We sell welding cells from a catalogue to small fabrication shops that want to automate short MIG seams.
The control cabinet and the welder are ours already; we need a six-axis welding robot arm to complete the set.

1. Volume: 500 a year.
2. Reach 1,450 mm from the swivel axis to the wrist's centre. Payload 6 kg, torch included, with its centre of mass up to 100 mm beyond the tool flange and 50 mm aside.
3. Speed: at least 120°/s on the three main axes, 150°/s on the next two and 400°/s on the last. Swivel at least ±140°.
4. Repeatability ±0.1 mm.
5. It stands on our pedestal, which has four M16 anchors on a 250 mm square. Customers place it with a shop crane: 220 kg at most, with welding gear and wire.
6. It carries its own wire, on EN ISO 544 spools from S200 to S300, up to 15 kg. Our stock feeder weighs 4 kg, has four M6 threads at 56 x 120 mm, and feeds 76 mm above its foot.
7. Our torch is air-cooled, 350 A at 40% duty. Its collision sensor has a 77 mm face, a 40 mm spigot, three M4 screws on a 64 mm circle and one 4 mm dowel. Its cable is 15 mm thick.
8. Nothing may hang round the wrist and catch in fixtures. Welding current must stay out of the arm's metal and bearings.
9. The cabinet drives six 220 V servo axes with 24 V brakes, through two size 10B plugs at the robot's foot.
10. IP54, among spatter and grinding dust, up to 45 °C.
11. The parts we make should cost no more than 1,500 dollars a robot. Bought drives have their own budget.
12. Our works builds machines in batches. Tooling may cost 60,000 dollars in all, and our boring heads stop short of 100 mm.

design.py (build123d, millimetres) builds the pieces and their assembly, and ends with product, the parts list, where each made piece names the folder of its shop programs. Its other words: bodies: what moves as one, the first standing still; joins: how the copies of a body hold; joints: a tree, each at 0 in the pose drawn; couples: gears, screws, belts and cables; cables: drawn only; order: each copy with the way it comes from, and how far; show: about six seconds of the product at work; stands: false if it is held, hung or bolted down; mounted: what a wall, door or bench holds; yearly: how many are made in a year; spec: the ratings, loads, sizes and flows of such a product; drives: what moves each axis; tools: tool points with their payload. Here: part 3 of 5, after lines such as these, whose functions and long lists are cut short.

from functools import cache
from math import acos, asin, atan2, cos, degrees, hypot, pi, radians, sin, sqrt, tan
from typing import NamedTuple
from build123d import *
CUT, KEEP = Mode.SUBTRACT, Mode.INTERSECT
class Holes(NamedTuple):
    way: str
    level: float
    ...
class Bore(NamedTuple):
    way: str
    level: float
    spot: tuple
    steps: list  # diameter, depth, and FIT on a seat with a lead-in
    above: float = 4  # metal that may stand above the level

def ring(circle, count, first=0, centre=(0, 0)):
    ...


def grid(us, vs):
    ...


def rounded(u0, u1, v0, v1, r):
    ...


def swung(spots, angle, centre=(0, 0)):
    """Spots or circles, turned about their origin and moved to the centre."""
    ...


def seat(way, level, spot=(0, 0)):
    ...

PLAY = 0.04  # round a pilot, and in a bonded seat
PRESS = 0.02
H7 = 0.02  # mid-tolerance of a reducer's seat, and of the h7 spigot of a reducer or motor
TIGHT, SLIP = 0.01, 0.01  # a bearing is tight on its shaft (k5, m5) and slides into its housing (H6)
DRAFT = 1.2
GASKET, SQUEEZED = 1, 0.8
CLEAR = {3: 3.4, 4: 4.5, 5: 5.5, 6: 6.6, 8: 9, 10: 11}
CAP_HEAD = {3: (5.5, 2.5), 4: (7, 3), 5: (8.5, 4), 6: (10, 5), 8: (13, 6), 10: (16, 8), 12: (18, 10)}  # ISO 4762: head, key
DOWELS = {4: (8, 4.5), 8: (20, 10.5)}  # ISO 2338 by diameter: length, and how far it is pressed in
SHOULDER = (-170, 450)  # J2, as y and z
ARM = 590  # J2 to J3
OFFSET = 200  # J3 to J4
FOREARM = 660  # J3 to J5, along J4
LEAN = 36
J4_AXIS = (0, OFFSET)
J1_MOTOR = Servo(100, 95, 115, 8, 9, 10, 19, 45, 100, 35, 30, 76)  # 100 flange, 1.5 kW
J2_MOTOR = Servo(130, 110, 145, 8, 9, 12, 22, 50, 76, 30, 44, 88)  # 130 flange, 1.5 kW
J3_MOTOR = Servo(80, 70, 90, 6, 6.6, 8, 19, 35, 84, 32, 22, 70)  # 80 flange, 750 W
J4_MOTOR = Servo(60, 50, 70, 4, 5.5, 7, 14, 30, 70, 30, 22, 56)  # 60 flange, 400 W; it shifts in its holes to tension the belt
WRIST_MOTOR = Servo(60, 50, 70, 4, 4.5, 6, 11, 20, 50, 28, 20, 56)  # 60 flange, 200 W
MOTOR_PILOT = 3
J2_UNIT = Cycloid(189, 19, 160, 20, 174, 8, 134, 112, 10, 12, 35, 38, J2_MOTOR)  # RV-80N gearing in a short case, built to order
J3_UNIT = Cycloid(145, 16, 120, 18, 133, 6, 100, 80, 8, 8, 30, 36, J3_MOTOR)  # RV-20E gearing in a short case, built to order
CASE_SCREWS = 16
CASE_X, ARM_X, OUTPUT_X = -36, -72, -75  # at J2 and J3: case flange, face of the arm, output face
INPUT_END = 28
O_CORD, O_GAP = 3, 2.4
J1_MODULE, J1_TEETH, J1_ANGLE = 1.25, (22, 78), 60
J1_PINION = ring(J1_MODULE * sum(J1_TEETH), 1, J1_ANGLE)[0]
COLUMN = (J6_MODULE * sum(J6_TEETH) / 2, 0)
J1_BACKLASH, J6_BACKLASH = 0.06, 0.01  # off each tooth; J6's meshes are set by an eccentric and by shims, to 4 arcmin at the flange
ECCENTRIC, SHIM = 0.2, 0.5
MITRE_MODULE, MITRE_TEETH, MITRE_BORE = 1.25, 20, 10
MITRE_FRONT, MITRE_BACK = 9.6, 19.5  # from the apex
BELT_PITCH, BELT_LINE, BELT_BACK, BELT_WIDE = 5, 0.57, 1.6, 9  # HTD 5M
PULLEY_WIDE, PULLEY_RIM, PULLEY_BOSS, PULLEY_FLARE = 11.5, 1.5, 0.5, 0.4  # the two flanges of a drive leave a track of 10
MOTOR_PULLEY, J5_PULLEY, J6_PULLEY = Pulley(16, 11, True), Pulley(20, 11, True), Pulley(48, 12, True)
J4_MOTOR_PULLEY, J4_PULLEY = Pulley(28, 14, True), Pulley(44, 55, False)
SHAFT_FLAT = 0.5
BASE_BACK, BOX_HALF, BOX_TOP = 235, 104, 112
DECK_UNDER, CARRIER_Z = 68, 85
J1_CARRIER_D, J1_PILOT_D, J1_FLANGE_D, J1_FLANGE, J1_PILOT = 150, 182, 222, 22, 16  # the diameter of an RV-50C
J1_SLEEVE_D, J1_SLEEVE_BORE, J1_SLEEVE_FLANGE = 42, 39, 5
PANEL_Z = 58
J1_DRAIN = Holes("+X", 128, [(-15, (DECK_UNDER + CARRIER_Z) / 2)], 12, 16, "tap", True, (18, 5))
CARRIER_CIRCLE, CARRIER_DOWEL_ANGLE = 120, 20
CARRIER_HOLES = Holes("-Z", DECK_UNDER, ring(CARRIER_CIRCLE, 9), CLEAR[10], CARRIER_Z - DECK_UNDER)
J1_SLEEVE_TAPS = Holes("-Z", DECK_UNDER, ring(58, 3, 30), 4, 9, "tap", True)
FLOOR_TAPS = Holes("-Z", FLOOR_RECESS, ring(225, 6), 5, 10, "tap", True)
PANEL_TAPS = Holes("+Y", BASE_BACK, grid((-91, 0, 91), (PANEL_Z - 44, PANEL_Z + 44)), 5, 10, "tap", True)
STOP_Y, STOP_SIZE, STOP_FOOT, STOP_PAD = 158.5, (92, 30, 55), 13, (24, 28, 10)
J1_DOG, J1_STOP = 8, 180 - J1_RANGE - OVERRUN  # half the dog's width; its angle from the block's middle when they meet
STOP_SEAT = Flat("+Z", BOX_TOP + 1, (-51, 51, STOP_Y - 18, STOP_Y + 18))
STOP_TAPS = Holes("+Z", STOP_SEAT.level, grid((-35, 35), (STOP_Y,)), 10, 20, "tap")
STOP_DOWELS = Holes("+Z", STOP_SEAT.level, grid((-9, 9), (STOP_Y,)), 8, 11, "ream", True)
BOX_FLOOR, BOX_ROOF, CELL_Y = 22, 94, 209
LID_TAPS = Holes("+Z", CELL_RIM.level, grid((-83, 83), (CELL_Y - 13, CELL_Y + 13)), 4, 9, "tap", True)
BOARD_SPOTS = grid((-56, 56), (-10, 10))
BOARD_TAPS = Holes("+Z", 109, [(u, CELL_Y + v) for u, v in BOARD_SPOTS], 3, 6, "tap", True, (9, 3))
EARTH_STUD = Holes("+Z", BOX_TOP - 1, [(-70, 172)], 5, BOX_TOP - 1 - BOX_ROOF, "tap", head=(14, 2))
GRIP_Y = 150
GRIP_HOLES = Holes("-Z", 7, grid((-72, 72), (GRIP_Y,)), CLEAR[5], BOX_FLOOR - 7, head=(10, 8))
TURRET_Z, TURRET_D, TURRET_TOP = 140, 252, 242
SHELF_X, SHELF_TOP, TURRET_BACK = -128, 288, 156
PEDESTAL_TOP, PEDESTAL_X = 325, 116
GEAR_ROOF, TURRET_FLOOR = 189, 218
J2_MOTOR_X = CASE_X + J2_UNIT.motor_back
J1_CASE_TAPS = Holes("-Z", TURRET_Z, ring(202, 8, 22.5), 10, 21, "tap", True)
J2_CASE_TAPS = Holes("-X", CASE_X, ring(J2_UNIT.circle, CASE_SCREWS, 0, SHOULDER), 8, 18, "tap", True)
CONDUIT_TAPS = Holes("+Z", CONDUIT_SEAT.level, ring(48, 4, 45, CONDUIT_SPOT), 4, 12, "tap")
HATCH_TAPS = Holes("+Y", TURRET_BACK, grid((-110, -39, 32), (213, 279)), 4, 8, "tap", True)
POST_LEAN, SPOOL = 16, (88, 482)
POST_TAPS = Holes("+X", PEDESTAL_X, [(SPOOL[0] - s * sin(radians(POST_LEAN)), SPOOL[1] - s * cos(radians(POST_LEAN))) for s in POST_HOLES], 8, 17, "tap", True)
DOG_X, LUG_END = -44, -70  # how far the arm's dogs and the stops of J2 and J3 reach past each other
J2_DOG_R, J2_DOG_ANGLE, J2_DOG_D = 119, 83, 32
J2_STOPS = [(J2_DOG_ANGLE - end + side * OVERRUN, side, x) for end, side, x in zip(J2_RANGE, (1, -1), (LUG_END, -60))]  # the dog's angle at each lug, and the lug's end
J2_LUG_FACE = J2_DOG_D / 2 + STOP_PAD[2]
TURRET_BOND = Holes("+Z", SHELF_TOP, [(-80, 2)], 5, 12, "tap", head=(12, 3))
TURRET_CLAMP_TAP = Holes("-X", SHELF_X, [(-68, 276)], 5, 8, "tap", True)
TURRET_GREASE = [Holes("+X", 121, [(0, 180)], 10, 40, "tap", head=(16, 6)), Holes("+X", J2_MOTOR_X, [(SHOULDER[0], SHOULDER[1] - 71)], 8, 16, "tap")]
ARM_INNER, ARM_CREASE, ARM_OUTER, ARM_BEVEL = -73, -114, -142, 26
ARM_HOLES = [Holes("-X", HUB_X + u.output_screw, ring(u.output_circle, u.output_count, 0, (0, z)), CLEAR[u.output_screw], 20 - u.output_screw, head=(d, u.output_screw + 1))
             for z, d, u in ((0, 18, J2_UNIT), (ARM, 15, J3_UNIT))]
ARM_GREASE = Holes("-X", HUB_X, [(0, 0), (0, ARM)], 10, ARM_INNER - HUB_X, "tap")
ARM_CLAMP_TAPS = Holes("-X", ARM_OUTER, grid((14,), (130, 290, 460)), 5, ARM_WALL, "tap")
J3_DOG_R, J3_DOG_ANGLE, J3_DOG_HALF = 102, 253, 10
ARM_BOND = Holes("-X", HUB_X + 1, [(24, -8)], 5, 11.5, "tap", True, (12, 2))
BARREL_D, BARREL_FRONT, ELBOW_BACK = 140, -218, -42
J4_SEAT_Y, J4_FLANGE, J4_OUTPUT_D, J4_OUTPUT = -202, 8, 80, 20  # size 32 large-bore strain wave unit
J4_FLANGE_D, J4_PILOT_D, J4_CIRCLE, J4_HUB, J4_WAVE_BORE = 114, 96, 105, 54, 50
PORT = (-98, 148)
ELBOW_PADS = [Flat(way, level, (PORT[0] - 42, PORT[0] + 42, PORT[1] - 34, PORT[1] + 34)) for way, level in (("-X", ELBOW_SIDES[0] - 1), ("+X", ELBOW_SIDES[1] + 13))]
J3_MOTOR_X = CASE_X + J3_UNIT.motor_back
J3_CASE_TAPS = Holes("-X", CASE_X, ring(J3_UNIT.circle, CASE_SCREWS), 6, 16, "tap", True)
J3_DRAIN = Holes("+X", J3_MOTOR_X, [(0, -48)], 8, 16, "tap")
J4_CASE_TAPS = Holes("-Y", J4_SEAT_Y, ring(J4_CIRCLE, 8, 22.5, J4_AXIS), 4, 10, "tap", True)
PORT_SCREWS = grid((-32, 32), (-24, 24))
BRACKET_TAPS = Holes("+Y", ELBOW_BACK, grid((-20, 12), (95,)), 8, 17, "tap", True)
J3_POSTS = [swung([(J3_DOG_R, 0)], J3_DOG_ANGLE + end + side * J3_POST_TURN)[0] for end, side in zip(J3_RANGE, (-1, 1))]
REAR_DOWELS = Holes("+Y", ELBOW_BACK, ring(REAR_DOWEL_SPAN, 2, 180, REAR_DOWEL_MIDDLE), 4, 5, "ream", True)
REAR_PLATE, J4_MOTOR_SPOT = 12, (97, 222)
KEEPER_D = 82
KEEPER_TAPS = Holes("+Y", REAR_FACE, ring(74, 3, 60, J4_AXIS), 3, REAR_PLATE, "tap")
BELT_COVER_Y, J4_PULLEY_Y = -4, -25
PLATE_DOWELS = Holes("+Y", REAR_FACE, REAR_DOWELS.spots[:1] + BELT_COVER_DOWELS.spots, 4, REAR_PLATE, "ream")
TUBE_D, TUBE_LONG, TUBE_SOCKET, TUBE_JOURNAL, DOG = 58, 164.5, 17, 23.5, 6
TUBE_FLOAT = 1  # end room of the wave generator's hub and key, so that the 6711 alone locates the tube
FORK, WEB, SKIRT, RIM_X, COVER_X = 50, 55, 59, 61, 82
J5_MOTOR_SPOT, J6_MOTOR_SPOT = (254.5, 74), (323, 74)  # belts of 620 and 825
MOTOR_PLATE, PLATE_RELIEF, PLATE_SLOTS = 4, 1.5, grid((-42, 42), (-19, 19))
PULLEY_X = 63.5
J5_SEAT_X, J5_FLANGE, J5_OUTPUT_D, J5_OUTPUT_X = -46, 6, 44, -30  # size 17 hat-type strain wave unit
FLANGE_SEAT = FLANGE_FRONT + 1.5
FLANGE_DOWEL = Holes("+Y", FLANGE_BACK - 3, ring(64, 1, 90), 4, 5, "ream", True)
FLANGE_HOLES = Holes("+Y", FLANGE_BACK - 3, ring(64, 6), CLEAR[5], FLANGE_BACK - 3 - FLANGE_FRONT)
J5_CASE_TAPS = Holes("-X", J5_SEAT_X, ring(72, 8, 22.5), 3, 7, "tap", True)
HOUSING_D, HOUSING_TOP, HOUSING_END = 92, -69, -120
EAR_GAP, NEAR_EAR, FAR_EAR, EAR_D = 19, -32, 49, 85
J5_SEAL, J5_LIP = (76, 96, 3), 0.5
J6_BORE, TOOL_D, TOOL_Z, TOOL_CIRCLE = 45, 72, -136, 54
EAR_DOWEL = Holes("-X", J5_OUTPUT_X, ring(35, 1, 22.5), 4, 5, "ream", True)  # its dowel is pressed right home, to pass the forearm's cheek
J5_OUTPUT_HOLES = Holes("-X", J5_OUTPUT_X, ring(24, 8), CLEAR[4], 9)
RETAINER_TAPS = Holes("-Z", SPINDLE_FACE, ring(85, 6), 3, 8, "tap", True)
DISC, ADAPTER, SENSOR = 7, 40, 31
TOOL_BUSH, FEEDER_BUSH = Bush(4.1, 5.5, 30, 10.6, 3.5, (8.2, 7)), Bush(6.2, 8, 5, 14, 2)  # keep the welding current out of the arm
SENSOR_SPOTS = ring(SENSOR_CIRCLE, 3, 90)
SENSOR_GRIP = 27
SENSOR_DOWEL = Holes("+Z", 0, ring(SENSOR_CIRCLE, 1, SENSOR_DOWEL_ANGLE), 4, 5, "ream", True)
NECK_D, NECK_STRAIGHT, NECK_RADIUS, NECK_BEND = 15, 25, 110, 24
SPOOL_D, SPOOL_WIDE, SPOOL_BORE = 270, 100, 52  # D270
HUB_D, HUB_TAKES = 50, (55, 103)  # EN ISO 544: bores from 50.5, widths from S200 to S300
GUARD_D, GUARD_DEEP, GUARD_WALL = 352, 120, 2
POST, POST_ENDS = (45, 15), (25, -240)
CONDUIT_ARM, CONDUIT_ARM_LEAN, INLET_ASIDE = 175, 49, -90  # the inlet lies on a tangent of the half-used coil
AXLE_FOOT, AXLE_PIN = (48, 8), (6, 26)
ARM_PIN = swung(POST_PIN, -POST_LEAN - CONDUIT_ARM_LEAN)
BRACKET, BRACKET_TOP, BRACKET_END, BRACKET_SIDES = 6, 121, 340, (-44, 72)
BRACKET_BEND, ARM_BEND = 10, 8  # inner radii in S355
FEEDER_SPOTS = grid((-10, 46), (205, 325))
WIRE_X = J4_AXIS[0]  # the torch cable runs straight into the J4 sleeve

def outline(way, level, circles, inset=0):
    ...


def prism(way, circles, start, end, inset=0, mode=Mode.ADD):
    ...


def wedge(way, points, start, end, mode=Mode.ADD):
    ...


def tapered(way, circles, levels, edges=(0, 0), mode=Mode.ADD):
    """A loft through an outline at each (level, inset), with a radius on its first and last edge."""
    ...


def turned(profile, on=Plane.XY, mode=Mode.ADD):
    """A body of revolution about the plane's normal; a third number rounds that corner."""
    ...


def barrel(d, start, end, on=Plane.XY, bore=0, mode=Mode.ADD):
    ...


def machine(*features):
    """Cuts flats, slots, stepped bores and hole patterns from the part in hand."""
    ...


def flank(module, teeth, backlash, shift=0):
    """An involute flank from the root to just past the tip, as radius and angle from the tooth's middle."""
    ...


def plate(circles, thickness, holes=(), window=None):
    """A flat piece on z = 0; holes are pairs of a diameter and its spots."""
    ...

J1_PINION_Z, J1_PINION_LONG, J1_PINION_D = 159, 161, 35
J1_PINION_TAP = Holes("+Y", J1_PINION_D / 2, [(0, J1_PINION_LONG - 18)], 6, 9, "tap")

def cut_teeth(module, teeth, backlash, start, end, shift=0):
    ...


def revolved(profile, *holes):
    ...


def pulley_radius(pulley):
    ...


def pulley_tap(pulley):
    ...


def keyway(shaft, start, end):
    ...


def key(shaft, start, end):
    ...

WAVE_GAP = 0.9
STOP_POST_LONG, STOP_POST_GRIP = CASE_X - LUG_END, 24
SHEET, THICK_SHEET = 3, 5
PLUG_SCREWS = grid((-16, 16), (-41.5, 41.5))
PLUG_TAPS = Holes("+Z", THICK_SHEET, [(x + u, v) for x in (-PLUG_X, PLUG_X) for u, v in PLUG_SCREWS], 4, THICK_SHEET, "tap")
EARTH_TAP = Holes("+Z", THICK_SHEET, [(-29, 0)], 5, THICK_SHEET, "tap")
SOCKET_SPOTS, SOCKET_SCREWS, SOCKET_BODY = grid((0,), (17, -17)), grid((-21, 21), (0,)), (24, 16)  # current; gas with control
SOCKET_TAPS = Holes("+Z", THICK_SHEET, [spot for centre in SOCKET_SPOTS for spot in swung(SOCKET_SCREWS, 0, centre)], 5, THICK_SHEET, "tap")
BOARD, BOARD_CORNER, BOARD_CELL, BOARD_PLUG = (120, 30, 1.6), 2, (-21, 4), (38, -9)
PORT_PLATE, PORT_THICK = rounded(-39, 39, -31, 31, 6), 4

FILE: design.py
def make_retainer_gasket():
    return plate([(0, 0, HOUSING_D / 2)], GASKET, [(CLEAR[3], RETAINER_TAPS.spots), (78.5, [(0, 0)])])


WRIST_MOTOR_TAPS = Holes("+Z", MOTOR_PLATE, ring(WRIST_MOTOR.circle, 4, 45), 4, MOTOR_PLATE, "tap")


def make_motor_plate():  # its slots tension the belt
    with BuildSketch() as slots:
        with Locations(*PLATE_SLOTS):
            SlotOverall(CLEAR[4] + 3, CLEAR[4])
    return plate(rounded(-50, 50, -31, 31, 13), MOTOR_PLATE, [(WRIST_MOTOR.pilot + 0.3, [(0, 0)]), (4, WRIST_MOTOR_TAPS.spots)], slots.sketch)


KEEPER = 2


def make_keeper():
    return plate([(0, 0, KEEPER_D / 2)], KEEPER, [(65, [(0, 0)]), (CLEAR[3], [(x, z - OFFSET) for x, z in KEEPER_TAPS.spots])])


BRACKET_FOOT = 84
BRACKET_HOLES = Holes("+Y", ELBOW_BACK + BRACKET, BRACKET_TAPS.spots, CLEAR[8], BRACKET)
FEEDER_HOLES = Holes("+Z", BRACKET_TOP, FEEDER_SPOTS, FEEDER_BUSH.d + 0.5, BRACKET)


def make_bracket():
    with BuildPart() as bracket:
        with BuildSketch(Plane.YZ.offset(BRACKET_SIDES[0])) as side:
            inner = (ELBOW_BACK + BRACKET, BRACKET_TOP - BRACKET)
            Polygon((ELBOW_BACK, BRACKET_FOOT), (inner[0], BRACKET_FOOT), inner, (BRACKET_END, inner[1]), (BRACKET_END, BRACKET_TOP), (ELBOW_BACK, BRACKET_TOP), align=None)
            fillet(side.vertices().sort_by_distance((*inner, 0))[0], BRACKET_BEND)
            fillet(side.vertices().sort_by_distance((ELBOW_BACK, BRACKET_TOP, 0))[0], BRACKET_BEND + BRACKET)
        extrude(amount=BRACKET_SIDES[1] - BRACKET_SIDES[0])
        machine(BRACKET_HOLES, FEEDER_HOLES)
    return bracket.part


FEEDER_FOOT = rounded(-20, 56, 195, BRACKET_END, 5)


def make_feeder_pad():  # insulates the feeder
    return plate(FEEDER_FOOT, SHEET, [(CLEAR[6], FEEDER_SPOTS)])


ARM_STRIP, ARM_TAB, ARM_EYE, TAB_CORNER, INLET_HOLE = 46, 56, 38, 6, 12.5
GUARD_TAPS = Holes("+Z", THICK_SHEET, ring(80, 4, 45 - POST_LEAN - CONDUIT_ARM_LEAN), 4, THICK_SHEET, "tap")  # the screws' tips pass beside the post
ARM_PIN_HOLE = Holes("+Z", THICK_SHEET, ARM_PIN, AXLE_PIN[0], THICK_SHEET)


def conduit_arm_plan(end):
    low, high, r = INLET_ASIDE - ARM_STRIP / 2, INLET_ASIDE + ARM_STRIP / 2, TAB_CORNER
    return [(0, 0, 48), (125, low + 20, 20), (end - r, low + r, r), (end - r, high - r, r), (140, high + 20, -20)]


def make_conduit_arm():
    with BuildPart() as arm:
        with BuildSketch(Plane.XZ) as side:
            inner = (CONDUIT_ARM - THICK_SHEET, THICK_SHEET)
            Polygon((-50, 0), (CONDUIT_ARM, 0), (CONDUIT_ARM, ARM_TAB), (inner[0], ARM_TAB), inner, (-50, THICK_SHEET), align=None)
            fillet(side.vertices().sort_by_distance((*inner, 0))[0], ARM_BEND)
            fillet(side.vertices().sort_by_distance((CONDUIT_ARM, 0, 0))[0], ARM_BEND + THICK_SHEET)
        extrude(amount=CONDUIT_ARM, both=True)
        prism("Z", conduit_arm_plan(CONDUIT_ARM + ARM_TAB), 0, ARM_TAB, mode=KEEP)
        fillet(arm.edges().filter_by(Axis.X).group_by(Axis.Z)[-1], TAB_CORNER)
        machine(Holes("+Z", THICK_SHEET, [(0, 0)], CLEAR[10], THICK_SHEET), Holes("+X", CONDUIT_ARM, [(INLET_ASIDE, ARM_EYE)], INLET_HOLE, THICK_SHEET), GUARD_TAPS, ARM_PIN_HOLE)
    return arm.part


def make_stop_pad():  # 90 Shore A
    wide, long, thick = STOP_PAD
    return plate(rounded(-wide / 2, wide / 2, -long / 2, long / 2, 3), thick)


GUARD_DRAFT, GUARD_CORNER = 3, 12
GUARD_TURN = degrees(asin(2 * INLET_ASIDE / GUARD_D))
GUARD_HOLES = [Holes("-Z", 0, swung(GUARD_TAPS.spots, -GUARD_TURN), CLEAR[4], GUARD_WALL), Holes("+X", GUARD_D / 2, [(0, ARM_EYE - THICK_SHEET)], 25, 12)]  # screws and wire
GUARD_EYE = Bore("-Z", 0, (0, 0), [(AXLE_FOOT[0] + 2, GUARD_WALL + 2)], 2)  # the axle's foot stands on steel


def guard_shape(wall, past=0, mode=Mode.ADD):
    foot = GUARD_D - 2 * wall - 2 * (GUARD_DEEP - wall) * tan(radians(GUARD_DRAFT))
    rim = GUARD_D - 2 * wall + 2 * past * tan(radians(GUARD_DRAFT))
    turned([(0, wall), (foot, wall, GUARD_CORNER - wall), (rim, GUARD_DEEP + past), (0, GUARD_DEEP + past)], mode=mode)


def make_guard():
    with BuildPart() as guard:
        guard_shape(0)
        guard_shape(GUARD_WALL, 1, CUT)
        machine(GUARD_EYE, *GUARD_HOLES)
    return guard.part


# ---------------------------------------------------------------- bought drives

def plugs(motor):
    """Power and encoder plug of a servo motor: place along it, diameter, height of its top."""
    end = motor.stack + motor.brake
    if motor.side >= 100:
        return [(-50, 24, motor.side / 2 + 50), (-end - 18, 22, motor.cap / 2 + 38)]
    return [(8 - end, 13, motor.side / 2 + 10), (-end - 9, 13, motor.side / 2 + 10)]


def motor_frame(motor, side, start, end):
    notch = motor.circle / sqrt(8) - CAP_HEAD[motor.screw][0] / 2 - 1.5
    with BuildSketch(Plane.XY.offset(start)) as frame:
        Rectangle(side, side)
        with GridLocations(2 * notch + side, 2 * notch + side, 2, 2):
            RectangleRounded(side, side, 4, mode=CUT)
    extrude(frame.sketch, end - start)


def make_stator(motor):
    with BuildPart() as stator:
        with BuildSketch() as flange:
            Rectangle(motor.side, motor.side)
            Circle(motor.circle / 2 + motor.screw * 1.25, mode=KEEP)
            with PolarLocations(motor.circle / 2, 4, 45):
                Circle(motor.hole / 2, mode=CUT)
        extrude(amount=-motor.flange)
        motor_frame(motor, motor.side, -motor.stack, -motor.flange)
        turned([(0, 0), (motor.pilot - H7, 0), (motor.pilot - H7, MOTOR_PILOT - 0.5), (motor.pilot - 1, MOTOR_PILOT), (0, MOTOR_PILOT)])
        if motor.side >= 100:
            with Locations(*[(x, y, -(motor.stack + motor.flange) / 2) for x, y in grid((-motor.side / 2, motor.side / 2), range(-24, 25, 12))]):
                Box(3, 4, motor.stack - motor.flange - 8, mode=CUT)  # cooling ribs
            z, d, top = plugs(motor)[0]
            prism("Y", rounded(-18, 18, z - 18, z + 18, 4), 0, motor.side / 2 + 24)
            barrel(d, 0, top, seat("+Y", 0, (0, z)))
        barrel(motor.shaft + 0.1, -motor.flange, MOTOR_PILOT, mode=CUT)
        barrel(motor.side / 2 + 1, -motor.stack, -motor.flange, mode=CUT)
    return stator.part


def make_rotor(motor):
    shaft, drum, end = motor.shaft - PRESS, motor.side / 2, -motor.stack - motor.brake - 8
    with BuildPart() as rotor:
        turned([(0, end), (shaft, end), (shaft, 0.1 - motor.stack), (drum, 0.1 - motor.stack), (drum, -0.1 - motor.flange), (shaft, -0.1 - motor.flange), (shaft, motor.reach - 0.5), (shaft - 1, motor.reach), (0, motor.reach)])
        key(motor.shaft, motor.reach * 0.4, motor.reach - 1)
        if motor in (J2_MOTOR, J3_MOTOR):
            machine(shaft_tap(motor))
    return rotor.part


def shaft_tap(motor):
    return Holes("+Z", motor.reach, [(0, 0)], 6, 16, "tap", True)


def make_brake(motor):
    with BuildPart() as brake:
        motor_frame(motor, motor.side - 2, -motor.stack - motor.brake, -motor.stack)
        if motor.side < 100:
            z, d, top = plugs(motor)[0]
            barrel(d, 0, top, seat("+Y", 0, (0, z)))
        barrel(motor.shaft + 0.1, -motor.stack - motor.brake, -motor.stack, mode=CUT)
    return brake.part


def make_encoder(motor):
    start = -motor.stack - motor.brake
    z, d, top = plugs(motor)[1]
    with BuildPart() as encoder:
        with BuildSketch(Plane.XY.offset(start)):
            RegularPolygon(motor.cap / 2, 8, major_radius=False, rotation=22.5)
        extrude(amount=-motor.encoder)
        chamfer(encoder.edges().group_by(Axis.Z)[0], motor.cap / 20)
        for spot in ring(0.8 * motor.cap, 4, 45):  # the cap's sunk screws
            barrel(motor.cap / 10, -1.5, 0, seat("-Z", start - motor.encoder, spot), motor.cap / 14, CUT)
        barrel(d, 0, top, seat("+Y", 0, (0, z)))
        barrel(motor.shaft + 2, start - 9, start, mode=CUT)
    return encoder.part


def make_case(unit):
    pilot, front = unit.pilot_d - H7, CASE_X - ARM_X - 2
    bore, race = unit.output_d + 0.1, unit.output_d + 12
    return revolved([(pilot - 1, -unit.pilot), (pilot, 0.5 - unit.pilot), (pilot, 0), (unit.flange_d, 0), (unit.flange_d, unit.flange - 1), (unit.flange_d - 2, unit.flange), (pilot, unit.flange), (pilot, front),
                     (bore, front), (bore, 24), (race, 24), (race, -8), (bore, -8), (bore, -unit.pilot)], Holes("+Z", unit.flange, ring(unit.circle, CASE_SCREWS), CLEAR[unit.screw], unit.flange))


def output_taps(unit):
    return Holes("+Z", CASE_X - OUTPUT_X, ring(unit.output_circle, unit.output_count), unit.output_screw, 17, "tap", True)


def output_dowel(unit):
    return Holes("+Z", CASE_X - OUTPUT_X, ring(unit.output_circle, 1, 180 / unit.output_count), 8, 11, "ream", True)


def make_carrier(unit):
    d, face, race = unit.output_d - H7, CASE_X - OUTPUT_X, unit.output_d + 11.9
    return revolved([(d, 2 - unit.pilot), (d, -7.95), (race, -7.95), (race, 23.95), (d, 23.95), (d, face - 0.5), (d - 1, face), (58, face), (58, face - O_GAP), (50, face - O_GAP), (50, face),
                     (unit.hub + 2, face), (unit.hub + 2, 2 - unit.pilot)], output_taps(unit), output_dowel(unit))


def make_input_gear(unit):
    start, floor = MOTOR_PILOT + 0.5 - unit.motor_back, unit.motor.reach - unit.motor_back
    with BuildPart() as pinion:
        turned([(unit.hub, start), (unit.hub, floor + 2), (unit.hub - 10, floor + 8), (unit.hub - 10, INPUT_END), (CLEAR[6], INPUT_END), (CLEAR[6], floor), (unit.motor.shaft, floor), (unit.motor.shaft, start + 0.5), (unit.motor.shaft + 1, start)])
        keyway(unit.motor.shaft, start, floor)
    return pinion.part


J1_CARRIER_TAPS = Holes("-Z", CARRIER_Z - TURRET_Z, CARRIER_HOLES.spots, 10, 20, "tap", True)
J1_CARRIER_DOWEL = Holes("-Z", J1_CARRIER_TAPS.level, ring(CARRIER_CIRCLE, 1, CARRIER_DOWEL_ANGLE), 8, 11, "ream", True)


def make_j1_case():
    pilot, bore = J1_PILOT_D - H7, J1_CARRIER_D + 0.1
    return revolved([(pilot, -44), (pilot, -J1_FLANGE), (J1_FLANGE_D, -J1_FLANGE), (J1_FLANGE_D, 0), (pilot, 0), (pilot, J1_PILOT - 0.5), (pilot - 1, J1_PILOT), (bore, J1_PILOT), (bore, 6), (164, 6), (164, -34), (bore, -34), (bore, -44)],
                    Holes("+Z", 0, J1_CASE_TAPS.spots, CLEAR[10], J1_FLANGE))


def make_j1_carrier():
    d, face = J1_CARRIER_D - H7, J1_CARRIER_TAPS.level
    return revolved([(d - 1, face), (d, face + 0.5), (d, -33.95), (163.9, -33.95), (163.9, 5.95), (d, 5.95), (d, 14), (66, 14), (66, -1), (50.1, -1), (50.1, -8.05), (44, -8.05), (44, face),
                     (50, face), (50, face + O_GAP), (58, face + O_GAP), (58, face)], J1_CARRIER_TAPS, J1_CARRIER_DOWEL)


def make_centre_gear():
    low, tip, shoulder = J1_PINION_Z + 1 - TURRET_Z, J1_MODULE * (J1_TEETH[1] + 2), GEAR_ROOF + 1 - TURRET_Z
    with BuildPart() as wheel:
        turned([(44, -8), (50, -8), (50, 0), (63, 0), (63, low), (tip, low), (tip, low + 14), (54, low + 14), (54, shoulder), (50 + TIGHT, shoulder), (50 + TIGHT, shoulder + 6.5), (49, shoulder + 7), (44, shoulder + 7)])
        cut_teeth(J1_MODULE, J1_TEETH[1], J1_BACKLASH, low, low + 14)
    return wheel.part


J4_OUTPUT_TAPS = Holes("+Z", J4_OUTPUT, FLANGE_HOLES.spots, 5, 9, "tap", True)
J5_OUTPUT_TAPS = Holes("+Z", J5_OUTPUT_X - J5_SEAT_X, J5_OUTPUT_HOLES.spots, 4, 8, "tap", True)
J4_OUTPUT_DOWEL = Holes("+Z", J4_OUTPUT, FLANGE_DOWEL.spots, 4, 5, "ream", True)
J5_OUTPUT_DOWEL = Holes("+Z", J5_OUTPUT_TAPS.level, EAR_DOWEL.spots, 4, 5, "ream", True)

TUBE_Y = J4_PULLEY_Y + PULLEY_WIDE - TUBE_LONG


def make_j4_spline():
    bore, pilot = J4_OUTPUT_D + 0.1, J4_PILOT_D - PLAY
    return revolved([(89, -22), (90, -19), (pilot - 1, -19), (pilot, -18.5), (pilot, 0), (J4_FLANGE_D, 0), (J4_FLANGE_D, J4_FLANGE), (94, J4_FLANGE), (94, 14),
                     (bore, 14), (bore, 10), (85, 10), (85, 2), (82, 2), (82, -17), (J4_HUB + 0.1, -17), (J4_HUB + 0.1, -22)],
                    Holes("+Z", J4_FLANGE, ring(J4_CIRCLE, 8, 22.5), CLEAR[4], J4_FLANGE))


def make_j4_flexspline():
    d, bore = J4_OUTPUT_D - PLAY, J4_HUB + 0.1
    return revolved([(79.5, -15), (81.5, -15), (81.5, 2.05), (84.9, 2.05), (84.9, 9.95), (d, 9.95), (d, J4_OUTPUT - 0.5), (d - 1, J4_OUTPUT), (bore, J4_OUTPUT), (bore, 4), (79.5, 4)], J4_OUTPUT_TAPS, J4_OUTPUT_DOWEL)


def make_j4_wave():
    d, end = J4_HUB - PLAY, J4_SEAT_Y - TUBE_Y - TUBE_SOCKET + TUBE_FLOAT
    with BuildPart() as wave:
        turned([(J4_WAVE_BORE, end), (d - 1, end), (d, end + 0.5), (d, -16.95), (79, -16.95), (79, -6), (60, -6), (60, 3.95), (d, 3.95), (d, 14), (J4_WAVE_BORE, 14)])
        prism("Y", [(0, end + 9.5, (DOG - PLAY) / 2), (0, end + 14, (DOG - PLAY) / 2)], J4_HUB / 2 - 1, TUBE_D / 2 - 0.2)
    return wave.part


def make_j5_spline():
    bore = J5_OUTPUT_D + 0.1
    return revolved([(11.1, -15), (50, -15), (56, -J5_FLANGE), (80, -J5_FLANGE), (80, 0), (62 - PLAY, 0), (62 - PLAY, 11.5), (61, 12), (bore, 12), (bore, 9), (52, 9), (52, 3), (bore, 3), (bore, -9), (11.1, -9)],
                    Holes("+Z", 0, J5_CASE_TAPS.spots, CLEAR[3], J5_FLANGE))


def make_j5_flexspline():
    d, face = J5_OUTPUT_D - PLAY, J5_OUTPUT_TAPS.level
    return revolved([(0, 2), (42, 2), (42, -8), (43.5, -8), (43.5, 3.05), (51.9, 3.05), (51.9, 8.95), (d, 8.95), (d, face - 0.5), (d - 1, face), (0, face)], J5_OUTPUT_TAPS, J5_OUTPUT_DOWEL)


def make_j5_wave():
    d, end = J5_PULLEY.bore - PRESS, -PULLEY_X - PULLEY_WIDE - J5_SEAT_X
    with BuildPart() as wave:
        turned([(0, end), (d - 1, end), (d, end + 0.5), (d, -8.95), (41.5, -8.95), (41.5, -2), (d, -2), (d, 1.95), (0, 1.95)])
        key(J5_PULLEY.bore, end + 1, end + 11)
    return wave.part


def make_mitre():  # its apex at the origin
    virtual, pitch = MITRE_TEETH * sqrt(2), MITRE_MODULE * MITRE_TEETH / 2
    side = [(r * sin(pi / virtual - a), r * cos(pi / virtual - a) - pitch * sqrt(2)) for r, a in flank(MITRE_MODULE, virtual, J6_BACKLASH)]
    with BuildPart() as cutter:
        for size in (0.6, 1.1):
            with BuildSketch(Plane(Vector(1, 0, -1) * size * pitch, x_dir=(0, -1, 0), z_dir=(-1, 0, 1))):
                with BuildLine():
                    right = Spline(*[(u * size, v * size) for u, v in side])
                    left = Spline(*[(-u * size, v * size) for u, v in side])
                    Line(right @ 0, left @ 0)
                    Line(right @ 1, left @ 1)
                make_face()
        loft(ruled=True)
    with BuildPart() as mitre:
        turned([(MITRE_BORE, -MITRE_FRONT), (15.2, -MITRE_FRONT), (18.4, -8), (26.7, -11.6), (22, -14), (18, -14), (18, 1 - MITRE_BACK), (13.6, 1 - MITRE_BACK), (13.6, -MITRE_BACK), (MITRE_BORE, -MITRE_BACK)])
        with PolarLocations(0, MITRE_TEETH, 90 / MITRE_TEETH):
            add(cutter.part, mode=CUT)
        keyway(MITRE_BORE, -MITRE_BACK, 0)
    return mitre.part


def make_belt(driven, driver, spot):
    wheels = [(0, 0, pulley_radius(driven) + 0.02), (*spot, pulley_radius(driver) + 0.02)]
    return plate([(u, v, r + BELT_BACK) for u, v, r in wheels], BELT_WIDE, window=outline("Z", 0, wheels))


# ---------------------------------------------------------------- standard parts

BEARINGS = {"688": (8, 16, 5), "6800": (10, 19, 5), "6900": (10, 22, 6), "6710": (50, 62, 6), "6711": (55, 68, 7), "6807": (35, 47, 7), "6810": (50, 65, 7), "7812": (60, 78, 10)}  # ISO 15


def raceway(name, room=0):
    """Where the rings part: the row of balls is a rib on the outer one, which runs in the inner one's groove"""
    bore, outside, wide = BEARINGS[name]
    land, groove = (bore + part * (outside - bore) + 2 * room for part in (0.32, 0.22))
    near, far = 0.35 * wide + room, 0.65 * wide - room
    return [(land, near), (groove, near), (groove, far), (land, far)]


@cache
def make_inner_ring(name):
    (bore, _, wide), race = BEARINGS[name], raceway(name)
    return revolved([(bore, 0), (race[0][0], 0), *race, (race[0][0], wide), (bore, wide)])


@cache
def make_outer_ring(name):
    (bore, outside, wide), race = BEARINGS[name], raceway(name, 0.03)
    lip, rim = race[0][0], outside - 0.32 * (outside - bore)
    return revolved([(lip, 0.3), (rim, 0.3), (rim, 0), (outside, 0), (outside, wide), (rim, wide), (rim, wide - 0.3), (lip, wide - 0.3), *race[::-1]])


def make_seal(shaft, outside, wide):  # form A of DIN 3760
    return revolved([(shaft + 1.5, 0), (outside, 0), (outside, wide), (outside - 3, wide), (outside - 3, 1.5), (shaft + 4, 1.5), (shaft + 4, wide - 1), (shaft - 0.2, wide - 1), (shaft - 0.2, wide - 2.5)])


def make_o_ring(bore, cord):
    with BuildPart() as o_ring:
        Torus((bore + cord) / 2, cord / 2)
    return o_ring.part


def make_face_seal():
    lip, outside, wide = J5_SEAL
    return revolved([(lip, -J5_LIP), (lip + 4, -J5_LIP), (lip + 8, 0.6), (outside, 0.6), (outside, wide), (lip + 4, wide)])


def make_end_cap(d, wide):
    return revolved([(0, 0), (d, 0), (d, -wide), (d - 3, -wide), (d - 3, -1.5), (0, -1.5)])


def make_wave_washer():  # at its free height
    half, free, thick = 7.9, WAVE_GAP + 0.4, 0.4
    with BuildPart() as washer:
        with BuildSketch(Plane.XZ):
            with BuildLine():
                under = ThreePointArc((-half, free - thick), (0, 0), (half, free - thick))
                over = ThreePointArc((-half, free), (0, thick), (half, free))
                Line(under @ 0, over @ 0)
                Line(under @ 1, over @ 1)
            make_face()
        extrude(amount=half, both=True)
        barrel(15.7, -1, free, bore=12, mode=KEEP)
    return washer.part


def socket(across, top, deep):
    with BuildSketch(Plane.XY.offset(top)) as hexagon:
        RegularPolygon(across / 2, 6, major_radius=False)
    extrude(hexagon.sketch, -deep, mode=CUT)


@cache
def make_screw(standard, d, long):
    head, across = CAP_HEAD[d]
    tip = [(0, -long), (0.77 * d, -long), (d, 0.12 * d - long), (d, 0)]
    with BuildPart() as screw:
        if standard == "ISO4762":
            turned([*tip, (head, 0), (head, 0.9 * d), (0.9 * head, d), (0, d)])
            socket(across, d, 0.55 * d)
        elif standard == "ISO7380":
            turned([*tip, (1.9 * d, 0), (1.9 * d, 0.08 * d), (1.6 * d, 0.3 * d), (0.9 * d, 0.55 * d), (0, 0.55 * d)])
            socket({3: 2, 4: 2.5, 5: 3}[d], 0.55 * d, 0.35 * d)
        else:
            turned([*tip, (0, 0)])
            socket(d / 2, 0, 0.4 * d)
    return screw.part


@cache
def make_dowel(d):  # ISO 2338
    long = DOWELS[d][0]
    return revolved([(0, 0), (0.8 * d, 0), (d, 0.1 * d), (d, long - 0.1 * d), (0.8 * d, long), (0, long)])


def make_spring_pin():  # ISO 8752, as its hole closes it
    d, long = AXLE_PIN
    with BuildPart() as pin:
        turned([(d - 2, 0), (d - 0.5, 0), (d + PRESS, 1.2), (d + PRESS, long - 1.2), (d - 0.5, long), (d - 2, long)])
        wedge("Z", [(0, 0), (d, -0.6), (d, 0.6)], 0, long, CUT)
    return pin.part


WASHER, SMALL_WASHER, WIDE_WASHER, HARD_WASHER = (4.3, 9, 0.8), (4.3, 8, 0.5), (4.3, 12, 1), (5.3, 12, 2)  # ISO 7089, 7092 and 7093 for M4; a hardened one for M5
COLUMN_SHIM, CROSS_SHIM = (10.1, 14, SHIM), (16, 21.9, SHIM)
SPINDLE_SHIM = (72, 77.9, SHIM)  # makes up what the matched 7812 lack of their nominal width


def make_washer(bore, outside, thick):
    return plate([(0, 0, outside / 2)], thick, [(bore, [(0, 0)])])


def make_bush(bush):
    top = [(bush.flange_d, bush.flange)]
    if bush.collar:
        bore, high = bush.collar
        top = [(bush.flange_d, bush.flange + high), (bore, bush.flange + high), (bore, bush.flange)]
    return revolved([(bush.bore, -bush.long), (bush.d, -bush.long), (bush.d, 0), (bush.flange_d, 0), *top, (bush.bore, bush.flange)])


def make_nut(d, across, high):
    with BuildPart() as nut:
        with BuildSketch():
            RegularPolygon(across / 2, 6, major_radius=False)
            Circle(d / 2, mode=CUT)
        extrude(amount=high)
    return nut.part


GLAND_THREAD, GLAND_HIGH, WRIST_PLUG = 5, 16, 28
WELDING_CABLE, HOSE = 14, 12  # 50 mm2; the gas hose with its control cores
GLAND_WAYS = {16: ((-2.7, 6), (3.2, 5)), 20: ((-3.5, 8), (4, 6))}  # power and encoder lead: from the middle, diameter


@cache
def make_gland(d, ways=()):  # body, seal and nut as one piece
    with BuildPart() as gland:
        with BuildSketch():
            RegularPolygon(d / 2 + 1.5, 6, major_radius=False)
        extrude(amount=5)
        turned([(0, -GLAND_THREAD), (d, -GLAND_THREAD), (d, 1), (d + 2, 1), (d + 2, GLAND_HIGH, 2), (0, GLAND_HIGH)])
        for aside, lead in ways or GLAND_WAYS[d]:
            barrel(lead + 0.1, -GLAND_THREAD, GLAND_HIGH, seat("+Z", 0, (aside, 0)), mode=CUT)
    return gland.part


def make_wrist_connector():  # socket and plug as one piece
    with BuildPart() as connector:
        with BuildSketch():
            RegularPolygon(9.5, 6, major_radius=False, rotation=30)
        extrude(amount=3)
        turned([(0, -REAR_PLATE), (16, -REAR_PLATE), (16, 5), (18.5, 5), (18.5, 17), (16, 17), (16, WRIST_PLUG, 2), (0, WRIST_PLUG)])
    return connector.part


# Each lead of the J1 harness: diameter, angle in the sleeve, x in the clamp.
HARNESS = {"J1 power": (8, 284, -56), "J1 encoder": (6, 345, 46), "J2 power": (8, 248, -45), "J2 encoder": (6, 316, 56),
           "arm power": (10, 207, -33), "arm encoders": (8, 25, 35), "current": (WELDING_CABLE, 84, 18), "gas": (HOSE, 152, -18)}
GRIP_Z = 42
GRIP_TAPS = Holes("-Z", BOX_FLOOR, GRIP_HOLES.spots, 5, 12, "tap", True)


def make_harness_grip():
    with BuildPart() as grip:
        prism("Z", rounded(-79, 79, GRIP_Y - 7, GRIP_Y + 7, 3), BOX_FLOOR, GRIP_Z + 14)
        machine(GRIP_TAPS, *(Holes("+Y", GRIP_Y + 7, [(x, GRIP_Z)], d + 0.2, 14) for d, _, x in HARNESS.values()))
    return grip.part


def make_connector():
    with BuildPart() as connector:
        add(plate(rounded(-21.5, 21.5, -46.5, 46.5, 4), 4, [(CLEAR[4], PLUG_SCREWS)]))
        prism("Z", rounded(-21.5, 21.5, -36.5, 36.5, 4), 4, 29)
        prism("Z", rounded(-18, 18, -33, 33, 2), 14, 29, mode=CUT)
        prism("Z", rounded(15, 19, -3, 3, 1), 14, 27)  # key
        prism("Z", rounded(-17, 17, -28.5, 28.5, 2), -18, 0)
        with Locations((0, 0, 14)), GridLocations(4.5, 6, 6, 7):
            Cylinder(0.8, 16)
        for v in (-22, 22):  # latch pins
            barrel(5, -25, 25, seat("+X", 0, (v, 10)))
    return connector.part


CONDUIT_D, FITTING_HIGH = 21, 32
INSERT = (33, 5)  # holds the contacts


def make_turret_connector():  # socket, plug and conduit fitting as one piece
    return revolved([(0, -INSERT[1]), (INSERT[0], -INSERT[1]), (INSERT[0], 0), (58, 0), (58, 13, 2), (33, 13), (33, FITTING_HIGH, 3), (0, FITTING_HIGH)], Holes("+Z", 13, ring(48, 4, 45), CLEAR[4], 13))


ELBOW_BEND, ELBOW_TURN = 42, 16


def make_elbow_connector():  # socket, plug and conduit fitting as one piece
    with BuildPart() as bend:
        add(plate(PORT_PLATE, PORT_THICK, [(CLEAR[4], PORT_SCREWS)]))
        barrel(INSERT[0], -INSERT[1], 0)
        with BuildSketch(Plane.XY.offset(PORT_THICK)):
            Circle(14)
        out = Vector(sin(radians(ELBOW_TURN)), cos(radians(ELBOW_TURN)))
        revolve(axis=Axis(out * ELBOW_BEND + (0, 0, PORT_THICK), Vector(0, 0, 1).cross(out)), revolution_arc=90)
    return bend.part


CLAMP_HIGH, CLAMP_WAYS = 9, ((15, WELDING_CABLE), (30, HOSE))  # from the screw, diameter


def make_clamp():
    with BuildPart() as clamp:
        prism("Y", rounded(-7, 10, 0, 4, 1), -7, 7)
        prism("Y", [(u, CLAMP_HIGH, d / 2 + 2) for u, d in CLAMP_WAYS], -7, 7)
        machine(Holes("+Z", 4, [(0, 0)], CLEAR[5], 4), *(Holes("+Y", 7, [(u, CLAMP_HIGH)], d + 0.4, 14) for u, d in CLAMP_WAYS))
    return clamp.part


def make_media_socket(mouth):
    with BuildPart() as body:
        add(plate([(*SOCKET_SCREWS[0], 6), (0, -1, 15), (*SOCKET_SCREWS[1], 6), (0, 1, 15)], 5, [(CLEAR[5], SOCKET_SCREWS)]))
        barrel(SOCKET_BODY[0], -SOCKET_BODY[1], 0)
        barrel(28, 5, 20, bore=mouth)
    return body.part


# ---------------------------------------------------------------- bought welding gear

SPOOL_START = AXLE_FOOT[1] + 6  # from the conduit arm
HUB_THREAD = (SPOOL_START + HUB_TAKES[0] - 4, SPOOL_START + HUB_TAKES[1] + 15)
AXLE_TAP = Holes("-Z", 0, [(0, 0)], 10, 18, "tap", True)


def make_axle():
    return revolved([(0, 0), (AXLE_FOOT[0], 0), AXLE_FOOT, (25, AXLE_FOOT[1]), (25, 100), (36, 100), (36, 108), (0, 108)], AXLE_TAP, Holes("-Z", 0, ARM_PIN, AXLE_PIN[0], AXLE_FOOT[1]))


def make_hub():
    end = HUB_THREAD[1]
    with BuildPart() as hub:
        turned([(25.1, AXLE_FOOT[1]), (110, AXLE_FOOT[1]), (110, SPOOL_START), (HUB_D, SPOOL_START), (HUB_D, end), (24, end), (24, end - 3), (40, end - 3), (40, 100), (25.1, 100)])
        barrel(9, SPOOL_START, SPOOL_START + 14, seat("+Z", 0, (44.5, 0)))  # drive pin, EN ISO 544
        with BuildSketch(Plane.XY.offset(end)):  # sets the brake
            RegularPolygon(18, 6, major_radius=False)
            Circle(12, mode=CUT)
        extrude(amount=4)
    return hub.part


def make_hub_nut():
    with BuildPart() as nut:
        turned([(0, 0), (140, 0), (140, 4), (132, 4), (128, 2.5), (0, 2.5)])
        with BuildSketch():
            RegularPolygon(31, 6, major_radius=False)
        extrude(amount=14)
        barrel(HUB_D, 0, 14, mode=CUT)
        barrel(12, 0, 4, seat("+Z", 0, (-44.5, 20)), mode=CUT)  # finger hole
    return nut.part


def make_reel():
    return revolved([(SPOOL_BORE, 0), (SPOOL_D, 0), (SPOOL_D, 4), (140, 4), (140, SPOOL_WIDE - 4), (SPOOL_D, SPOOL_WIDE - 4), (SPOOL_D, SPOOL_WIDE), (SPOOL_BORE, SPOOL_WIDE)], Holes("-Z", 0, [(44.5, 0)], 10, 16))


def make_coil():
    return revolved([(140, 4), (215, 4), (215, SPOOL_WIDE - 4), (140, SPOOL_WIDE - 4)])


FEEDER_Z, FEEDER_Y, ROLLS_Y, ROLL_D = BRACKET_TOP + SHEET, (215, 345), (255, 305), 36
ROLLS = grid(ROLLS_Y, (OFFSET - ROLL_D / 2 - 0.3, OFFSET + ROLL_D / 2 + 0.3))
FEEDER_TAPS = Holes("-Z", FEEDER_Z, FEEDER_SPOTS, 6, 9, "tap")
FEEDER_SIDE = [(227, 146, 12), (333, 146, 12), (333, 236, 12), (286, 276, 22), (237, 276, 22)]
FEEDER_WALL = (WIRE_X + 12, WIRE_X + 34)
TORCH_SOCKET_Y = 125


def make_feeder_frame():
    with BuildPart() as frame:
        prism("Z", FEEDER_FOOT, FEEDER_Z, FEEDER_Z + 9)
        prism("X", FEEDER_SIDE, *FEEDER_WALL)
        prism("X", rounded(225, 320, FEEDER_Z + 4, 145, 2), *FEEDER_WALL)
        for y in FEEDER_Y:  # wire guides
            prism("X", rounded(y - 7, y + 7, OFFSET - 30, OFFSET + 30, 3), WIRE_X - 16, WIRE_X + 22)
        barrel(14, 0, 22, seat("+Y", FEEDER_Y[1], (WIRE_X, OFFSET)))
        for spot in ROLLS:
            barrel(10, WIRE_X - 10, FEEDER_WALL[0], seat("+X", 0, spot))
        for y in ROLLS_Y:  # pressure arms and their knobs
            prism("X", rounded(y - 22, y + 22, OFFSET + ROLL_D + 2, OFFSET + ROLL_D + 16, 4), WIRE_X - 9, FEEDER_WALL[0])
            turned([(0, 10), (7, 10), (7, 44), (20, 44), (22, 72, 3), (0, 72)], seat("+Z", OFFSET + ROLL_D, (WIRE_X, y)))
        machine(FEEDER_TAPS)
    return frame.part


def make_feeder_motor():
    with BuildPart() as motor:
        turned([(0, 0), (96, 0), (96, 26, 4), (78, 26), (78, 74, 8), (0, 74)])
    return motor.part


def make_feed_roll():
    return revolved([(10, -7), (ROLL_D, -7), (ROLL_D, -0.7), (ROLL_D - 0.8, 0), (ROLL_D, 0.7), (ROLL_D, 7), (10, 7)])


def make_feeder_cover():
    with BuildPart() as cover:
        tapered("X", FEEDER_SIDE, [(FEEDER_WALL[0], 0), (WIRE_X - 48, 3)], (0, 7))
        tapered("X", FEEDER_SIDE, [(FEEDER_WALL[0] + 1, 2), (WIRE_X - 46, 5)], (0, 5), CUT)
        prism("X", rounded(200, 360, OFFSET - 32, 320, 4), WIRE_X - 20, FEEDER_WALL[1], mode=CUT)
        turned([(0, -1), (8, -1), (8, 3), (14, 3), (14, 9, 2), (0, 9)], seat("-X", WIRE_X - 48, (325, 222)))  # catch
        for y in (235, 305):  # hinges
            barrel(8, y, y + 20, seat("+Y", 0, (WIRE_X - 40, 134)))
    return cover.part


def make_torch_socket():
    long = FEEDER_Y[0] - 7 - TORCH_SOCKET_Y
    with BuildPart() as body:
        turned([(0, 0), (50, 0), (50, long - 24), (56, long - 24), (56, long, 3), (0, long)])
        barrel(16, 20, 38, seat("+Y", 0, (0, 30)))  # welding current
        barrel(13, 20, 42, Plane((0, 0, 22), z_dir=(1, -0.35, 0)))  # gas and control
    return body.part


LINER = 5  # the way for wire and gas
NECK_Z = TOOL_Z - DISC - ADAPTER - SENSOR - 56


def make_sensor():
    low = -SENSOR
    return revolved([(LINER, -4), (20, -4), (20, 3), (40 - PLAY, 3), (40 - PLAY, 0), (77, 0, 2), (77, low, 2), (44, low), (44, low - 10), (36, low - 10), (36, low - 13), (41, low - 13), (41, low - 20), (34, low - 22), (34, low - 40, 2),
                     (16, low - 40), (16, low - 56), (LINER, low - 56)], Holes("-Z", -SENSOR_GRIP, SENSOR_SPOTS, CLEAR[4], SENSOR_GRIP, head=(8, 6)), SENSOR_DOWEL)


def make_neck_nut():
    with BuildPart() as nut:
        with BuildSketch(Plane.XY.offset(-3)):
            RegularPolygon(11, 6, major_radius=False)
        extrude(amount=16)
        turned([(0, -3), (NECK_D, -3), (NECK_D, 0), (16, 0), (16, 13), (0, 13)], mode=CUT)
    return nut.part


NECK_END = Pos(0, NECK_RADIUS, -NECK_STRAIGHT) * Rot(NECK_BEND, 0, 0) * Pos(0, -NECK_RADIUS, 0)


def make_neck():
    with BuildPart() as neck:
        barrel(NECK_D, -NECK_STRAIGHT, 0, bore=LINER)
        revolve(neck.faces().sort_by(Axis.Z)[0], Axis((0, NECK_RADIUS, -NECK_STRAIGHT), (1, 0, 0)), NECK_BEND)
        turned([(LINER, 0), (NECK_D, 0), (NECK_D, -6), (13, -6), (13, -30), (9, -30), (9, -72), (LINER, -72)], Plane(NECK_END))
        barrel(3, -5, 5, Plane(NECK_END * Pos(0, 0, -56) * Rot(0, 90, 0)), mode=CUT)  # gas ports
    return neck.part


def make_nozzle():
    return revolved([(13, -6), (16, -6), (16, -92), (12, -106), (10, -106), (13, -92)])


def make_contact_tip():
    return revolved([(1.2, -66), (LINER, -66), (LINER, -72), (7, -72), (7, -96), (4, -104), (1.2, -104)])


INLET_THREAD, INLET_HIGH, INLET_NUT = 13, 24, 6


def make_wire_inlet():
    return revolved([(3, 6 - INLET_THREAD), (8, -INLET_THREAD), (12, -INLET_THREAD), (12, 0), (19, 0), (19, 8), (14, 10), (14, INLET_HIGH), (3, INLET_HIGH)])


# ---------------------------------------------------------------- places

FLOOR = Location()
LOWER = Pos(0, *SHOULDER) * Rot(-LEAN, 0, 0)
ELBOW = LOWER * Pos(0, 0, ARM) * Rot(LEAN, 0, 0)
WRIST = ELBOW * Pos(0, -FOREARM, OFFSET)
TOOL = WRIST * Rot(0, 0, 180)


def at(way, level, spot=(0, 0), turn=0):
    return seat(way, level, spot).location * Rot(0, 0, turn)


def in_holes(frame, holes, lift=0):
    return [frame * at(holes.way, holes.level, spot) * Pos(0, 0, lift) for spot in holes.spots]


def dowels_in(frame, holes):
    return in_holes(frame, holes, -DOWELS[holes.d][1])


def pad_on(joint, angle, radius, face, looks, root, end):
    """A stop pad on the drafted side of a cast lug, which lies beside that radius at its root and looks that way round the joint."""
    out = 1 if end > root else -1
    return joint * Rot(angle, 0, 0) * Pos(root, radius, face) * Rot(90 - 90 * looks, 0, 0) * Rot(0, out * DRAFT, 0) * Pos(end - root - out * (STOP_PAD[0] + 1) / 2, 0, 0)


def motor_screws(place, motor, lift=0):
    return [place * at("-Z", -motor.flange - lift, spot) for spot in ring(motor.circle, 4, 45)]


def pulley_screw(place, pulley):
    return place * at("+Y", pulley.bore / 2 + 4 - (PRESS / 2 if pulley.keyed else SHAFT_FLAT), pulley_tap(pulley).spots[0])


J1_MESH = J1_ANGLE + 180 / J1_TEETH[0]
J1_PINION_AT = at("+Z", J1_PINION_Z, J1_PINION, J1_MESH)
J1_MOTOR_AT = at("-Z", PEDESTAL_TOP, J1_PINION)
J2_MOTOR_AT = at("-X", J2_MOTOR_X, SHOULDER, 180)
J3_MOTOR_AT = ELBOW * at("-X", J3_MOTOR_X, turn=90)
J4_MOTOR_AT = ELBOW * at("+Y", ELBOW_BACK, J4_MOTOR_SPOT, 180)
WRIST_MOTORS_AT = [WRIST * at("-X", -WEB, J5_MOTOR_SPOT, 90), WRIST * at("+X", WEB, J6_MOTOR_SPOT, -90)]
J2_UNIT_AT, J3_UNIT_AT = at("-X", CASE_X, SHOULDER, 180), ELBOW * at("-X", CASE_X, turn=90)
J4_UNIT_AT, J5_UNIT_AT = ELBOW * at("-Y", J4_SEAT_Y, J4_AXIS), WRIST * at("+X", J5_SEAT_X)
MOTOR_PULLEYS_AT = [place * at("-Z", PULLEY_X + PULLEY_WIDE + PULLEY_RIM - WEB) for place in WRIST_MOTORS_AT]
J4_MOTOR_PULLEY_AT = J4_MOTOR_AT * at("-Z", J4_PULLEY_Y + PULLEY_WIDE + PULLEY_RIM - ELBOW_BACK)
J4_PULLEY_AT = ELBOW * at("+Y", J4_PULLEY_Y, J4_AXIS, 180)
J5_PULLEY_AT, J6_PULLEY_AT = WRIST * at("-X", -PULLEY_X), WRIST * at("+X", PULLEY_X)
BELT_X, BELT_Y = (start + (PULLEY_RIM + PULLEY_WIDE - BELT_WIDE) / 2 for start in (PULLEY_X, J4_PULLEY_Y))
MITRES_AT = [WRIST * Pos(*COLUMN), WRIST * at("-X", COLUMN[0])]
TRUNNION_AT, CROSS_AT = WRIST * at("+X", FAR_EAR), WRIST * at("+X", 0)
PANEL_AT = at("+Y", BASE_BACK + SQUEEZED, (0, PANEL_Z))
BOARD_AT = Pos(0, CELL_Y, BOARD_TAPS.level)
SOCKETS_AT = [PANEL_AT * Pos(*spot, THICK_SHEET) for spot in SOCKET_SPOTS]
HATCH_Y = TURRET_BACK + SQUEEZED + THICK_SHEET
PORTS_AT = [ELBOW * at(pad.way, pad.level, PORT) * Pos(0, 0, SQUEEZED) for pad in ELBOW_PADS]
POST_AT = at("+X", PEDESTAL_X, SPOOL, -POST_LEAN)
CONDUIT_ARM_AT = at("+X", PEDESTAL_X + POST[1], SPOOL, CONDUIT_ARM_LEAN)
INLET_AT = CONDUIT_ARM_AT * at("+X", CONDUIT_ARM, (INLET_ASIDE, ARM_EYE))
AXLE_AT = CONDUIT_ARM_AT * Pos(0, 0, THICK_SHEET)
POSTS_AT = [ELBOW * at("-X", CASE_X, spot) for spot in J3_POSTS]
PADS_AT = [*(Rot(0, 0, -side * J1_STOP) * at(way, -side * (J1_DOG + STOP_PAD[2]), (STOP_Y, STOP_SEAT.level + STOP_SIZE[2] - STOP_PAD[1] / 2)) for way, side in (("-X", -1), ("+X", 1))),
           *(pad_on(Pos(0, *SHOULDER), angle, J2_DOG_R, side * J2_LUG_FACE, -side, CASE_X + 2, end) for angle, side, end in J2_STOPS),
           *(pad_on(LOWER * Pos(0, 0, ARM), J3_DOG_ANGLE, J3_DOG_R, side * J3_DOG_HALF, side, ARM_INNER - 1, DOG_X) for side in (-1, 1))]
LINK_DOWELS_AT = [*dowels_in(Pos(0, 0, TURRET_Z), J1_CARRIER_DOWEL), *(dowels_in(LOWER * at("-X", CASE_X, (0, z)), output_dowel(unit))[0] for z, unit in ((0, J2_UNIT), (ARM, J3_UNIT))), *dowels_in(FLOOR, STOP_DOWELS)]
SMALL_DOWELS_AT = [*dowels_in(WRIST, FLANGE_DOWEL), *in_holes(WRIST, EAR_DOWEL, -EAR_DOWEL.depth), *dowels_in(ELBOW, REAR_DOWELS), *dowels_in(ELBOW, PLATE_DOWELS)[1:]]
FLANGE_WASHERS_AT = [WRIST * at("-Y", FLANGE_SEAT, spot) for spot in FLANGE_HOLES.spots]

CLAMPS_AT = [*in_holes(FLOOR, TURRET_CLAMP_TAP), *in_holes(LOWER, ARM_CLAMP_TAPS)]
ADAPTER_AT = TOOL * Pos(0, 0, TOOL_Z - DISC)
SENSOR_AT = ADAPTER_AT * Pos(0, 0, -ADAPTER)
NECK_AT = WRIST * Pos(0, 0, NECK_Z)

CAP, BUTTON, GRUB = "ISO4762", "ISO7380", "ISO4026"
# Screws and plugs have a dry locking coat, which also seals the tapped holes that go through; earth and bond screws are bare, on bare spot faces.
SCREWS = {  # standard, thread, length, body, places
    "J1 carrier screw": (CAP, 10, 35, "base", in_holes(FLOOR, CARRIER_HOLES)),
    "J1 sleeve screw": (CAP, 4, 12, "base", in_holes(FLOOR, J1_SLEEVE_TAPS, J1_SLEEVE_FLANGE)),
    "Floor screw": (BUTTON, 5, 10, "base", in_holes(FLOOR, FLOOR_TAPS, SQUEEZED + SHEET)),
    "Panel screw": (CAP, 5, 12, "base", in_holes(FLOOR, PANEL_TAPS, SQUEEZED + THICK_SHEET)),
    "Connector screw": (BUTTON, 4, 8, "base", in_holes(PANEL_AT, PLUG_TAPS, 4)),
    "Earth screw": (CAP, 5, 12, "base", in_holes(PANEL_AT, EARTH_TAP)),
    "Earth stud": (CAP, 5, 25, "base", in_holes(FLOOR, EARTH_STUD)),
    "Harness clamp screw": (CAP, 5, 25, "base", in_holes(FLOOR, GRIP_HOLES)),
    "Lid screw": (BUTTON, 4, 10, "base", in_holes(FLOOR, LID_TAPS, SQUEEZED + SHEET)),
    "Board screw": (BUTTON, 3, 6, "base", [BOARD_AT * at("+Z", BOARD[2], spot) for spot in BOARD_SPOTS]),
    "Socket screw": (CAP, 5, 10, "base", in_holes(PANEL_AT, SOCKET_TAPS, 5)),
    "Stop screw": (CAP, 10, 30, "base", in_holes(FLOOR, STOP_TAPS, STOP_FOOT)),
    "J1 case screw": (CAP, 10, 40, "turret", in_holes(FLOOR, J1_CASE_TAPS, J1_FLANGE)),
    "J1 motor screw": (CAP, 8, 25, "turret", motor_screws(J1_MOTOR_AT, J1_MOTOR)),
    "J1 pinion screw": (GRUB, 6, 8, "J1 rotor", in_holes(J1_PINION_AT, J1_PINION_TAP)),
    "J2 case screw": (CAP, 8, 35, "turret", in_holes(FLOOR, J2_CASE_TAPS, J2_UNIT.flange)),
    "J2 motor screw": (CAP, 8, 20, "turret", motor_screws(J2_MOTOR_AT, J2_MOTOR)),
    "J2 end screw": (CAP, 6, 25, "J2 rotor", [J2_UNIT_AT * Pos(0, 0, INPUT_END)]),
    "J1 grease plug": (GRUB, 10, 10, "turret", in_holes(FLOOR, TURRET_GREASE[0])),
    "J1 drain plug": (GRUB, 12, 12, "base", in_holes(FLOOR, J1_DRAIN)),
    "J2 grease plug": (GRUB, 8, 8, "turret", in_holes(FLOOR, TURRET_GREASE[1])),
    "Conduit screw": (CAP, 4, 20, "turret", in_holes(FLOOR, CONDUIT_TAPS, 13)),
    "Hatch screw": (BUTTON, 4, 12, "turret", in_holes(FLOOR, HATCH_TAPS, SQUEEZED + THICK_SHEET)),
    "Turret bond screw": (CAP, 5, 10, "turret", in_holes(FLOOR, TURRET_BOND)),
    "Turret clamp screw": (CAP, 5, 10, "turret", in_holes(FLOOR, TURRET_CLAMP_TAP, 4)),
    "Post screw": (CAP, 8, 30, "turret", in_holes(FLOOR, POST_TAPS, POST[1])),
    "Axle screw": (CAP, 10, 35, "turret", [at("-X", PEDESTAL_X, SPOOL)]),
    "Guard screw": (BUTTON, 4, 8, "turret", in_holes(CONDUIT_ARM_AT, GUARD_TAPS, GUARD_WALL + WIDE_WASHER[2])),
    "J2 output screw": (CAP, 10, 25, "lower arm", in_holes(LOWER, ARM_HOLES[0])),
    "J3 output screw": (CAP, 8, 25, "lower arm", in_holes(LOWER, ARM_HOLES[1])),
    "Arm grease plug": (GRUB, 10, 10, "lower arm", in_holes(LOWER, ARM_GREASE)),
    "Arm clamp screw": (CAP, 5, 12, "lower arm", in_holes(LOWER, ARM_CLAMP_TAPS, 4)),
    "Arm bond screw": (CAP, 5, 10, "lower arm", in_holes(LOWER, ARM_BOND)),
    "Stop post screw": (CAP, 8, 40, "elbow", [place * Pos(0, 0, STOP_POST_GRIP) for place in POSTS_AT]),
    "J3 case screw": (CAP, 6, 30, "elbow", in_holes(ELBOW, J3_CASE_TAPS, J3_UNIT.flange)),
    "J3 drain plug": (GRUB, 8, 8, "elbow", in_holes(ELBOW, J3_DRAIN)),
    "J3 motor screw": (CAP, 6, 16, "elbow", motor_screws(J3_MOTOR_AT, J3_MOTOR)),
    "J3 end screw": (CAP, 6, 40, "J3 rotor", [J3_UNIT_AT * Pos(0, 0, INPUT_END)]),
    "J4 case screw": (CAP, 4, 16, "elbow", in_holes(ELBOW, J4_CASE_TAPS, J4_FLANGE)),
    "J4 motor screw": (CAP, 4, 16, "elbow", motor_screws(J4_MOTOR_AT, J4_MOTOR, WASHER[2])),
    "J4 motor pulley screw": (GRUB, 4, 4, "J4 rotor", [pulley_screw(J4_MOTOR_PULLEY_AT, J4_MOTOR_PULLEY)]),
    "J4 pulley screw": (GRUB, 4, 4, "J4 input", [pulley_screw(J4_PULLEY_AT, J4_PULLEY)]),
